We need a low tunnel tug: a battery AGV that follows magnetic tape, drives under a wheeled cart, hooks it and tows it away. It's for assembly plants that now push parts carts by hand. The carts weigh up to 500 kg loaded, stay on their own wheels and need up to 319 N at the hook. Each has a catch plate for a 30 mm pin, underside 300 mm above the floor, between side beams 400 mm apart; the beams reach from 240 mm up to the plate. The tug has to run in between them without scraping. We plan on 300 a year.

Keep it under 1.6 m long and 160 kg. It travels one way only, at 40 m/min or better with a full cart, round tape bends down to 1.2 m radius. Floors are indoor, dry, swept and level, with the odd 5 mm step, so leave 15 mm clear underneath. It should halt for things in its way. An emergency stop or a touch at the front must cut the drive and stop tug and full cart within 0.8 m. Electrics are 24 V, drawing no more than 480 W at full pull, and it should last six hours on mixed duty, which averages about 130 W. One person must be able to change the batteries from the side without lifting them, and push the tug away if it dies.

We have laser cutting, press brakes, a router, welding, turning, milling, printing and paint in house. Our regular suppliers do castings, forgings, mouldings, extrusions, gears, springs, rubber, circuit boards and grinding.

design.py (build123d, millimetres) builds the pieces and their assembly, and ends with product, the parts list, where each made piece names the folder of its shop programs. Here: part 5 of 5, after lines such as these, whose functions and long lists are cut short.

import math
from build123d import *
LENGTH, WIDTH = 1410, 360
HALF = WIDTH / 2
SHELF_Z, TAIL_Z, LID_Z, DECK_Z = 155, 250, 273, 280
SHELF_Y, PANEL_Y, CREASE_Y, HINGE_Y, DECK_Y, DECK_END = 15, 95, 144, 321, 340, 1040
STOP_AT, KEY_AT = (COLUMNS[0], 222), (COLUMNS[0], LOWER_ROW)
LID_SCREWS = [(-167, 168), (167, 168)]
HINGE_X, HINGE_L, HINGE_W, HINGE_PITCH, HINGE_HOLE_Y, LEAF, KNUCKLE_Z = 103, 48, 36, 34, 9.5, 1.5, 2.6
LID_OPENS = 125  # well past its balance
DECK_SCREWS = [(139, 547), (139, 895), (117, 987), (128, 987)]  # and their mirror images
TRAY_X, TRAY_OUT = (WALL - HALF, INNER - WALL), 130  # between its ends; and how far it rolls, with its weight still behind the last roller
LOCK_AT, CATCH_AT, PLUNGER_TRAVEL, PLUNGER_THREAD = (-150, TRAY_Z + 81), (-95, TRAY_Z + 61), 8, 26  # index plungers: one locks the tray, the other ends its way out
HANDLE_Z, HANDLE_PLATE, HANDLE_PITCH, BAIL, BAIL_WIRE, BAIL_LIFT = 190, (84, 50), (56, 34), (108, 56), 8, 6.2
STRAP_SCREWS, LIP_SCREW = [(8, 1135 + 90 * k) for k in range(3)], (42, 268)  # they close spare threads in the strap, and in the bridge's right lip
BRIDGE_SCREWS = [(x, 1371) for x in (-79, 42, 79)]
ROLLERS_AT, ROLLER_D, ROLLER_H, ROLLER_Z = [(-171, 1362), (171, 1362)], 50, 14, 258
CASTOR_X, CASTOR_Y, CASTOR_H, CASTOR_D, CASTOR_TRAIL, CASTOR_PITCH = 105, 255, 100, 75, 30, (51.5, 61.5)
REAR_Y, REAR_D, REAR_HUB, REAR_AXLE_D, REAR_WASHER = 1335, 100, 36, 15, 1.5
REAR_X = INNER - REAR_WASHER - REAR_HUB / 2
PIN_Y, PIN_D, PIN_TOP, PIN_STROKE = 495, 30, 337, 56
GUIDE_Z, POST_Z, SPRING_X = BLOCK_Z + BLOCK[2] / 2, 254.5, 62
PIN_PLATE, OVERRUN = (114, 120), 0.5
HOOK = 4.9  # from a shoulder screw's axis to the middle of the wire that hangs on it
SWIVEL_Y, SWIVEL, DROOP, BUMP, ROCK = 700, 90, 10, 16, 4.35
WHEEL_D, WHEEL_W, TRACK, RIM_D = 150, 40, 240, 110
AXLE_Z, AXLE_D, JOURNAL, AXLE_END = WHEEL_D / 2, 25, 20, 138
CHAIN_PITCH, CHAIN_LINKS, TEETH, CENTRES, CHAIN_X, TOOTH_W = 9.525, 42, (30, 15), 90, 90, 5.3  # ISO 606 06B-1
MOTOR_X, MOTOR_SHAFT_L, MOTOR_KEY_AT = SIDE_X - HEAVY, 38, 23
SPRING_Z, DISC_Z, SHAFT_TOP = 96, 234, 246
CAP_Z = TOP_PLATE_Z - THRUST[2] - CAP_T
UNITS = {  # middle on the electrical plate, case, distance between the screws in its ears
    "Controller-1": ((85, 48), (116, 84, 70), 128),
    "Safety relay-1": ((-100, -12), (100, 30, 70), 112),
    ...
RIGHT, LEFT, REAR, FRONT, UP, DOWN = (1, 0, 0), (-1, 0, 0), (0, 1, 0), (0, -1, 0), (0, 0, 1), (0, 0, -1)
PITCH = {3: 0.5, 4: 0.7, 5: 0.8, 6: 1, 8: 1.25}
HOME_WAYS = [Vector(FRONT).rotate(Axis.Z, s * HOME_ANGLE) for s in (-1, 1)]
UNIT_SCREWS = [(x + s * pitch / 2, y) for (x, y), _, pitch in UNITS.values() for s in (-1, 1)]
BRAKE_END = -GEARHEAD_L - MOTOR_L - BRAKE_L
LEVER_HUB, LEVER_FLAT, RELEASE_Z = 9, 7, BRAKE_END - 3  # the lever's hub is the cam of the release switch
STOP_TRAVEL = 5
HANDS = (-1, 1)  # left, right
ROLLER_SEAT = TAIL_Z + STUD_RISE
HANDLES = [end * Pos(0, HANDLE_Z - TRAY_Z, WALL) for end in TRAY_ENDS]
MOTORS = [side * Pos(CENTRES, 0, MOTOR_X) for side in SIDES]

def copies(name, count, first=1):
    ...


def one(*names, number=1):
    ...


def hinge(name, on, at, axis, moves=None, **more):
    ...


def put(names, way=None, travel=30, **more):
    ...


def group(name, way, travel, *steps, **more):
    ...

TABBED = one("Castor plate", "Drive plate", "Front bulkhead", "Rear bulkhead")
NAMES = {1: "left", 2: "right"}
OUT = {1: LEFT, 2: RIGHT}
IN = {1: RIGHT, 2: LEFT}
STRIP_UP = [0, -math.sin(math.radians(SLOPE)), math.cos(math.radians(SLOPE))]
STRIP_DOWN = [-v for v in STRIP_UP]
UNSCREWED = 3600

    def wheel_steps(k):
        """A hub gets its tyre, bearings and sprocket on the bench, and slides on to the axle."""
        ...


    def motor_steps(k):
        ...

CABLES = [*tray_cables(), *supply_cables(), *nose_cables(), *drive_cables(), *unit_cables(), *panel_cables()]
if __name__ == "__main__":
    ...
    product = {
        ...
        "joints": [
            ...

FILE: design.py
            *[joint for s, (k, hand) in zip(HANDS, NAMES.items()) for joint in (
                hinge(f"{hand} wheel", "drive frame", (s * TRACK / 2, SWIVEL_Y, AXLE_Z), RIGHT),
                hinge(f"{hand} motor", "drive frame", (s * MOTOR_X, SWIVEL_Y + s * CENTRES, AXLE_Z), RIGHT),
                hinge(f"{hand} brake lever", "drive frame", (s * (MOTOR_X + BRAKE_END), SWIVEL_Y + s * CENTRES, AXLE_Z), (-s, 0, 0), range=[0, 90], holds_by=one("Wheel brake", "Brake lever", number=k)),
                {"name": f"{hand} release switch", "type": "slide", "on": "drive frame", "moves": f"{hand} release switch", "at": list((MOTORS[k - 1] * Pos(0, -15, RELEASE_Z)).position), "axis": list(DOWN), "range": [0, 3]},
                hinge(f"{hand} handle", "tray", (HANDLES[k - 1] * Pos(0, 0, BAIL_LIFT)).position, (0, -s, 0), range=[0, 90], holds_by="hand"),
                hinge(f"{hand} castor", "frame", (s * CASTOR_X, CASTOR_Y, CASTOR_H - 10), UP),
                hinge(f"{hand} castor wheel", f"{hand} castor", (s * CASTOR_X, CASTOR_Y + CASTOR_TRAIL, CASTOR_D / 2), RIGHT),
                hinge(f"{hand} rear wheel", "frame", (s * REAR_X, REAR_Y, REAR_D / 2), RIGHT),
                hinge(f"{hand} guide roller", "frame", (s * ROLLERS_AT[1][0], ROLLERS_AT[1][1], ROLLER_SEAT), UP),
                {"name": f"{hand} lid screw", "type": "screw", "on": "frame", "moves": f"{hand} lid screw", "at": [s * LID_SCREWS[1][0], LID_SCREWS[1][1], LID_Z], "axis": list(UP), "pitch": PITCH[6], "range": [0, UNSCREWED], "comes_out": True})],
            hinge("lid", "frame", (0, HINGE_Y, LID_Z + KNUCKLE_Z), LEFT, range=[0, LID_OPENS], after={f"{hand} lid screw": UNSCREWED for hand in NAMES.values()}, holds_by="hand"),
            {"name": "stop", "type": "slide", "on": "frame", "moves": "stop head", "at": [STOP_AT[0], PANEL_Y - 20, STOP_AT[1]], "axis": list(REAR), "range": [0, STOP_TRAVEL]},
        ],
        "stops": [
            *[{"joint": "pin", "at": at, "between": ["Guide screw-1", "Pin frame-1"]} for at in (-PIN_STROKE - OVERRUN, OVERRUN)],
            {"joint": "swivel.slide", "at": -DROOP, "between": ["Lift disc-1", "Swivel sleeve-1"]}, {"joint": "swivel.slide", "at": BUMP, "between": ["Swivel shaft-1", "Top plate-1"]},
            {"joint": "swivel.turn", "at": -SWIVEL, "between": ["Lift disc-1", "Pillar-2"]}, {"joint": "swivel.turn", "at": SWIVEL, "between": ["Lift disc-1", "Pillar-4"]},
            *[{"joint": "rock", "at": at, "between": ["Axle-1", "Swivel shaft-1"]} for at in (-ROCK, ROCK)],
            {"joint": "tray", "at": 0, "between": ["Tray end-2", "Right wall-1"]}, {"joint": "tray", "at": TRAY_OUT, "between": ["Battery tray-1", "Tray plunger pin-2"]},
            {"joint": "lid", "at": 0, "between": ["Lid-1", "Lid lug-1"]}, {"joint": "lid", "at": LID_OPENS, "between": ["Lid stay-1", "Stay screw-1"]},
        ],
        "couples": [{"follows": f"{hand} motor", "drive": f"{hand} wheel", "between": one("Motor sprocket", "Wheel sprocket", number=k), "belt": f"Chain-{k}"} for k, hand in NAMES.items()],
        "followers": [{"joint": "pin", "between": ["Pin block-1", "Crank roller-1"], "toward": 1}, {"joint": "swivel.slide", "between": ["Lift disc-1", "Cam roller-1"], "pushed": True},
                      *[{"joint": f"{hand} release switch", "between": one("Release plunger", "Brake lever", number=k), "toward": -1} for k, hand in NAMES.items()]],
        "springs": [*[{"copy": f"Pin spring-{k}", "from": ["pin", [s * SPRING_X, PIN_Y, GUIDE_Z - HOOK]], "to": ["frame", [s * SPRING_X, PIN_Y, POST_Z + HOOK]]} for k, s in zip(NAMES, HANDS)],
                    {"copy": "Drive spring-1", "from": ["swivel", [0, SWIVEL_Y, SPRING_Z]], "to": ["spring seat", [0, SWIVEL_Y, CAP_Z]]}],
        "rolls": {"along": list(FRONT), "wheels": [[f"{hand} {joint}", f"{piece}-{k}"] for k, hand in NAMES.items() for joint, piece in (("wheel", "Tyre"), ("castor wheel", "Castor wheel"), ("rear wheel", "Rear wheel"))]},
        # Wheels: 0.64 N m x 30 x 0.85 = 16 N m each, 427 N together at 47 m/min. The controller allows the full 319 N at the pin up to 44 degrees of steer; beyond that both switches of the swivel are off, and it allows 230 N.
        # Grip: side force at the pin reaches the drive 840 / 635 times, so that at 44 degrees the tyres need 415 N with the tug's own drag. The spring (502 N) and the unit's weight put 743 N on them, and their rubber
        # grips with 446 N on a dusty floor (0.6) and 594 N on a clean one (0.8); where that falls away, the swivel's bushes (3.7 x the pull, friction 0.12) leave 438 N.
        # Heel: the pull heels the body with 80 N m at 44 degrees and 73 N m at 90. The castors (188 N) and rear wheels (482 N) right it with 96 N m, and with 88 N m over a 5 mm high spot.
        # Brakes: 0.4 N m each holds back with 320 to 376 N in all, less than the grip; the tug stops with its cart in 0.4 to 0.45 m, and the cart heels it with 67 N m at 44 degrees and 78 N m at 90
        "drives": [
            *[{"joint": f"{hand} wheel", "by": one("Gearhead", "Wheel motor shaft", number=k), "rated": 16, "peak": 32, "speed": 600, "brake": True} for k, hand in NAMES.items()],
            {"joint": "pin crank", "by": one("Pin gearbox", "Pin motor shaft"), "rated": 10, "peak": 17, "speed": 108},
            {"joint": "lift cam", "by": one("Lift gearbox", "Lift motor shaft"), "rated": 18, "peak": 30, "speed": 60},
        ],
        "tools": [{"on": "Tow pin-1", "at": [0, PIN_Y, PIN_TOP - 20], "payload_kg": 0}],  # the 500 kg cart stays on its own wheels, and only pulls at the pin
        "carries": [{"on": ["Tow pin-1"], "newtons": 319, "way": list(REAR)}],
        # Battery rail, 24 V 40 Ah, 6 mm2: 50 A fuse between the two batteries, keyed plug (whose socket also takes the charger), 40 A breaker on the lid. Neither pole is tied to the frame.
        # Drive rail, 24 V 40 A: two contactors in series, then a 20 A fuse and a twisted pair of 4 mm2 to each motor driver (15 A, 30 A peak); each feeds its motor and reads its Hall sensors through the loom.
        # Loom: one flat cable 12 x 5 to each gear motor, 3 x 2.5 mm2 and 13 x 0.25 mm2, moulded into the loom's plug and the motor's; the front one also carries the tape sensor's four cores.
        # Control rail, 24 V 10 A: from the first contactor's inlet through the 10 A fuse and the key switch; it feeds controller, relay board, gauge, and through the controller radio, scanner, sensors, display and lamps.
        # Safety relay, fused 2 A on the board: two channels, each through a contact of the stop button, a loop of the bumper and one brake's release switch, so that the tug cannot drive while a lever is latched.
        # It holds each contactor by a contact of its own and the brakes by the third,
        # and comes in again only when the reset button is pressed and both contactors' mirror contacts have shut.
        # Safety scanner: its two outputs go to the safety relay's second pair of inputs; the controller feeds it and picks its field.
        # Relay board: the stop button's third contact holds K1, which feeds K2 (pin motor, 3 A, fused 4 A) and K3 (lift motor, 3 A, fused 4 A), so that pin and lift still work with the bumper pressed.
        # K4 releases both brakes (0.3 A each) behind the safety relay. With no power, the lever on each brake frees its wheel, and the pin can be pressed down by hand.
        # Scanner: its stop output goes to the controller and on to the drivers' run inputs; they brake on a ramp and go on steering, and the brakes fall in only at rest.
        # Controller: an analogue input from the tape sensor; inputs from tag reader, marker sensors, the gear motors' switches (crank and cam), the pin's two and the swivel's two switches, scanner, buttons, and READY and STOP from the board;
        # outputs to drivers, relay board, display, lamps, beacon, buzzer and alarm. The radio has a coaxial lead to the antenna outside each wall.
        "cables": CABLES,
        # Frame, deck, lid, battery tray, loom tray, pin frame and drive frame are welded and coated before anything is screwed or clipped to them. Each chain is closed in place with its connecting link
        "order": [
            put("Right wall-1"), put("Stay nut-2", LEFT), *[put(name, LEFT) for name in TABBED], *group("left wall", LEFT, 30, put("Left wall-1"), put("Stay nut-1", RIGHT)),
            put("Bay floor-1", DOWN, 50), put("Tail panel-1", REAR), put(one("Nose plate", "Hinge bar", "Pin beam", "Tail plate"), UP, 150), put(copies("Lid lug", 2) + copies("Deck rail", 2), UP), put("Centre strap-1", UP),
            put("Grommet-1", FRONT), put(copies("Switch grommet", 2), UP), put("Loom socket-1", DOWN), put("Loom socket nut-1", UP),
            put(copies("Traction weight", 2), DOWN, 240), put(copies("Weight screw", 4), REAR),
            *[put(copies("Wire saddle", 2, first), path=[[x, 0, z], [0, 0, 100]]) for first, x, z in ((1, 100, 0), (3, -100, 0), (5, 100, -1))],
            *[put(parts, path=[[0, y, 0], [0, 0, 30], [-340, 0, 0]]) for n, y in enumerate([30] * 3 + [-30] * 3, 1)
              for parts in (f"Tray roller spacer-{n}", one("Tray roller race", "Tray roller", number=n), f"Tray roller screw-{n}")],
            *[step for n, way in enumerate((REAR, FRONT), 1) for step in (put(f"Tray rail-{n}", way), put(copies("Tray rail screw", 3, 3 * n - 2), way))],
            *[put(one("Castor top", "Castor fork", "Castor wheel", number=k), DOWN, 100) for k in NAMES], *[put([f"Castor bolt-{n + m}" for n in (1, 5) for m in pair], path=[[0, 0, -15], [x, 0, 0], [0, 0, -90]]) for pair, x in (((0, 1), -10), ((2, 3), 10))],
            *group("rear wheels", DOWN, 110, put("Axle tube-1"), *[step for k in NAMES for step in (put(one("Rear wheel race", "Rear wheel", number=k), OUT[k]), put(f"Rear wheel washer-{k}", OUT[k]))]),
            put("Rear axle-1", RIGHT, 380), *[put(name, OUT[k]) for k in NAMES for name in (f"Rear wheel washer-{k + 2}", f"Rear axle circlip-{k}")],
            put("Marker bracket-1", DOWN, 80), put(copies("Marker bracket screw", 2), DOWN), put(["Tag reader-1", *copies("Marker sensor", 2)], DOWN, 40), put(copies("Sensor screw", 6) + copies("Sensor grommet", 3), REAR),
            put(copies("Plate spacer", 4), UP),
            *group("electrical plate", UP, 0, put("Electrical plate-1"), put(copies("Standoff", 6) + copies("Unit nut", len(UNIT_SCREWS)), DOWN), put("Relay board-1", UP), put(copies("Board screw", 6), UP),
                   put(list(UNITS), UP, 80), put(copies("Unit screw", len(UNIT_SCREWS)), UP, 80),
                   path=[[0, 0, 20], [0, 220, 0], [0, 0, -220]]),
            put(copies("Plate screw", 4), UP), *[step for k in NAMES for step in (put(f"Antenna-{k}", OUT[k]), put(f"Antenna nut-{k}", IN[k], 12))],
            *group("pin module", DOWN, 340,
                   put("Pin plate-1"), put("Pin frame-1", DOWN), put(copies("Spring post", 1), LEFT), put("Spring post-2", RIGHT), put("Post nut-1", RIGHT, 12), put("Post nut-2", LEFT, 12),
                   put(one("Pin gearbox", "Pin motor", "Pin motor shaft"), FRONT), put(copies("Pin motor screw", 4), REAR), put("Crank key-1", UP, 10),
                   *group("crank", REAR, 30, put("Pin crank-1"), put(one("Crank roller race", "Crank roller"), REAR), put("Crank roller screw-1", REAR)), put("Crank set screw-1", DOWN),
                   *group("flange", UP, 130, put("Pin flange-1"), put("Pin bush-1", UP), put("Pin bush-2", DOWN), put("Wiper-1", UP)), put(copies("Flange screw", 4), UP),
                   put("Pin block-1", REAR, 70), put("Guide screw-1", LEFT, 40), put("Guide screw-2", RIGHT, 40), put("Tow pin-1", UP, 170), put("Pin set screw-1", REAR),
                   put("Pin spring-1", REAR), put("Pin spring-2", REAR),
                   put(["Switch nut-1", "Switch nut-3"], FRONT, 0, path=[[0, -16, 0]]), put(copies("Limit switch", 2), RIGHT), put(["Switch nut-2", "Switch nut-4"], RIGHT, 40)),
            put(copies("Pin module screw", 4), UP),
            *group("sleeve", UP, 140, put("Swivel sleeve-1"), put("Swivel bush-1", DOWN, 40), put("Swivel bush-2", UP, 40), put("Swivel wiper-1", DOWN)), put(copies("Sleeve screw", 4), UP, 100),
            put(copies("Pillar", 4), UP, 100), put(copies("Pillar bolt", 4), DOWN), *[put(name, way, 40) for k, way in enumerate(HOME_WAYS, 1) for name in one("Swivel switch", "Swivel switch nut", number=k)],
            *group("drive unit", DOWN, 250,
                   put("Drive side-1"), put(copies("Drive web", 2), RIGHT), put("Drive side-2", RIGHT),
                   *group("swivel shaft", UP, 110, put("Swivel shaft-1"), put("Rock bush-1", FRONT), put("Rock bush-2", REAR), put("Rock shim-1", FRONT), put("Rock shim-2", REAR)),
                   put("Rock pin-1", FRONT, 80), put("Rock shim-3", REAR), put("Rock pin circlip-1", REAR), put("Axle-1", RIGHT, 220),
                   *[step for k in NAMES for step in (put(f"Axle keeper-{k}", DOWN), put(copies("Keeper screw", 2, 2 * k - 1), OUT[k]))],
                   *motor_steps(1), *motor_steps(2),
                   *[step for k in NAMES for step in (*wheel_steps(k), put(f"Chain-{k}", in_place="wound"), put(f"Chain pan-{k}", DOWN, 120), put(copies("Pan screw", 2, 2 * k - 1), DOWN),
                                                        put(f"Chain guard-{k}", path=[[0, 22 * HANDS[k - 1], 0], [0, 0, 120]]))],
                   put(copies("Guard screw", 2), UP), *group("loom tray", UP, 130, put("Loom tray-1"), put(["Loom hub-1", *copies("Loom rim", 2)], UP)), put(copies("Loom tray screw", 2) + copies("Motor plug", 2), UP),
                   *group("tape sensor", FRONT, 30, put("Tape bracket-1"), put(copies("Tape sensor spacer", 2), FRONT), put("Tape sensor-1", FRONT), put(copies("Tape sensor screw", 2), REAR)), put(copies("Tape bracket screw", 2), FRONT),
                   put("Tension lug-1", REAR), put(copies("Tension lug screw", 2), REAR), put("Draw screw-1", FRONT), put("Draw screw-2", REAR)),
            put("Loom plug-1", path=[[0, 0, -12.5], [0, 160, 0], [0, 0, -180]]),
            put("Lift disc-1", UP, 60), put("Disc circlip-1", UP, 50), put("Drive spring-1", UP, 190), put("Spring cap-1", UP, 50), put(one("Thrust bearing race", "Thrust bearing washer"), UP, 40),
            put("Top plate-1", UP), put(copies("Top plate bolt", 4), UP, 60),
            *group("lift", UP, 0, put("Lift bracket-1"), put(one("Lift gearbox", "Lift motor", "Lift motor shaft"), REAR), put(copies("Lift motor screw", 4), FRONT), put("Cam key-1", UP, 10), put("Lift cam-1", FRONT),
                   put("Cam set screw-1", UP), put(one("Cam roller race", "Cam roller"), FRONT), put("Cam roller screw-1", FRONT), path=[[0, 20, 0], [-25, 0, 0], [0, 0, 110]]),
            put(copies("Lift bracket screw", 2), UP, 100), put("Motor driver-1", path=[[0, 0, 10], [50, 0, 0], [0, 0, 100]]), put("Motor driver-2", path=[[0, 0, 10], [-50, 0, 0], [0, 0, 100]]), put(copies("Driver screw", 4), UP, 40),
            *group("shelf", UP, 0, put("Shelf-1"), *group("bumper", FRONT, 30, put("Bumper-1"), put("Clamp strip-1", RIGHT, 370), put("Bumper switch-1", RIGHT, 370)), put([*copies("Bumper screw", 3), "Lead bush-1"], REAR),
                   put(one("Battery gauge", "Battery gauge window", "Battery gauge green window"), UP), put("Card cover-1", UP), put(one("Beacon base", "Beacon lens", "Beacon top"), UP), put("Beacon nut-1", DOWN), path=[[0, 0, 45], [0, -110, 0]]),
            put(copies("Shelf screw", 2), UP),
            *group("front panel", UP, 140, put("Front panel-1"), put(copies("Panel nut", 2), RIGHT), put(copies("Panel nut", 2, 3), LEFT), put(["Stop disc-1", *copies("Button guard", 4)], FRONT),
                   put(one("Stop button", "Stop button head"), FRONT), put(one("Key switch", "Key"), FRONT), put(one("Power lamp", "Power lamp lens"), FRONT, 40), put(one("Buzzer", "Buzzer cap"), FRONT, 40),
                   *[put([f"Push button-{n}", f"{cap} cap-1"], FRONT) for n, cap in enumerate(("Start", "Halt", "Reset"), 1)], put(one("Mode switch", "Mode switch lever"), FRONT),
                   *[put(one("Route button", "Route button cap", number=n), FRONT) for n in range(1, 5)], put(copies("Fixing ring", 7), REAR, 40), put(copies("Small fixing ring", 5), REAR),
                   put([*one("Stop button contacts", "Key switch contacts"), *copies("Push button contacts", 3)], REAR)),
            put(copies("Panel shim", 4), REAR, 20), put(copies("Panel screw", 2), LEFT), put(copies("Panel screw", 2, 3), RIGHT),
            *group("scanner", UP, 130, put("Scanner bracket-1"), put(one("Scanner", "Scanner head", "Scanner ring", "Scanner cap"), FRONT), put(copies("Scanner screw", 2), REAR)), put(copies("Scanner foot screw", 2), UP, 130),
            put(one("Safety scanner", "Safety scanner window"), DOWN, 100), put(copies("Safety scanner screw", 2), DOWN),
            put("End bridge-1", UP, 40), put(copies("Bridge screw", len(BRIDGE_SCREWS)) + copies("Bridge foot screw", 4) + copies("Strap screw", len(STRAP_SCREWS)), UP, 40), put("Lip screw-1", FRONT), put(copies("Roller stud", 2), UP),
            *[step for k, hand in NAMES.items() for step in group(f"{hand} roller", UP, 30, put(f"Guide roller-{k}"), put(one("Roller bearing inner ring", "Roller bearing outer ring", number=k), DOWN))],
            put(copies("Roller washer", 2), UP), put(copies("Roller screw", 2), UP, 40),
            *group("battery tray", LEFT, 380, put("Battery tray-1"), *[put(f"Tray end-{k}", OUT[k]) for k in NAMES], put(copies("Clamp nut", 2), DOWN),
                   *[step for k in NAMES for step in (put(copies("Handle nut", 4, 4 * k - 3), IN[k]), put(one("Tray handle plate", "Tray handle", number=k), OUT[k]), put(copies("Handle screw", 4, 4 * k - 3), OUT[k]),
                                                        put(copies("Battery pad", 2, 2 * k - 1), IN[k]), put(copies("Battery pad", 2, 2 * k + 3), (REAR, FRONT)[k - 1]))],
                   *[put(f"Battery-{k}", UP, 200) for k in NAMES], *[put(copies(name, 4), UP) for name in ("Cable lug", "Terminal washer", "Terminal spring washer", "Terminal bolt")],
                   put(copies("Plus terminal cover", 2) + copies("Terminal cover", 2), UP), put(copies("Clamp rod", 2), UP, 200), put("Battery clamp-1", UP), put(copies("Clamp rod nut", 2), UP),
                   put("Main fuse-1", UP), put(one("Battery socket", "Battery plug"), UP), put(copies("Main fuse screw", 2) + copies("Socket screw", 2), UP)),
            *[step for k, (x, z) in zip(NAMES, (LOCK_AT, CATCH_AT))  # through the window in the left wall
              for step in group(f"plunger {k}", REAR, 30, put(one("Tray plunger", "Tray plunger pin", number=k)), put(f"Plunger nut-{k}", FRONT), path=[[0, 45, 0], [0, 0, 175 - z], [-HALF - 40 - x, 0, 0]])],
            *group("deck", UP, 80, put("Deck-1"), put(copies("Hatch ledge", 2), DOWN)), put(copies("Deck screw", 2 * len(DECK_SCREWS) + 1), UP), put("Hatch-1", UP), put(copies("Hatch screw", 6), UP),
            *group("lid", UP, 60, put("Lid-1"), put(copies("Lid stay", 2), DOWN), put(copies("Display nut", 4), STRIP_DOWN), *[put(one("Hinge flap", "Hinge leaf", number=k), UP) for k in NAMES],
                   *group("breaker", DOWN, 30, put("Breaker strap-1"), put(copies("Well nut", 4) + copies("Breaker rail nut", 2), DOWN, 20), put("Breaker rail-1", UP, 80), put(copies("Breaker rail screw", 2), UP, 80),
                          put(one("Breaker", "Breaker toggle"), UP, 80), put("Breaker well-1", UP)), put(copies("Well screw", 4), UP),
                   put([*one("Display", "Display digits"), *copies("Display key", 4)], STRIP_UP), put(copies("Display screw", 4), STRIP_UP), put("Legend plate-1", STRIP_UP),
                   *[put(one(*parts, number=k), STRIP_UP) for parts in (("Jog button", "Jog button cap"), ("Status lamp", "Status lamp lens")) for k in NAMES], put(copies("Strip nut", 4), STRIP_DOWN),
                   turn={"at": [0, DECK_Y + 5, DECK_Z + 5], "axis": list(LEFT), "angle": 115}),
            put(copies("Hinge screw", 4), UP), put("Stay screw-1", LEFT), put("Stay screw-2", RIGHT), put(copies("Lid screw", 2), UP),
        ],
        "show": [
            {"move": {"pin crank": 180}, "seconds": 1}, {"move": {"roll": 500}, "seconds": 1.5}, {"move": {"pin crank": 360}, "seconds": 1},
            {"move": {"roll": 900, "swivel.turn": 30}, "seconds": 1}, {"move": {"roll": 1300, "swivel.turn": 0}, "seconds": 1}, {"move": {"lift cam": 180}, "seconds": 1},
        ],
        "spec": {
            "size": [2 * ROLLERS_AT[1][0] + ROLLER_D, LENGTH, PIN_TOP], "grams": 125000,
            "volts": 24, "watts": 480, "run_hours": 6,  # watts at full pull; hours on a mixed duty of 130 W
            "work": [{"drive": "pin crank", "by": "motor", "out": "pin", "travel": PIN_STROKE, "rated": 10000}],
        },
    }
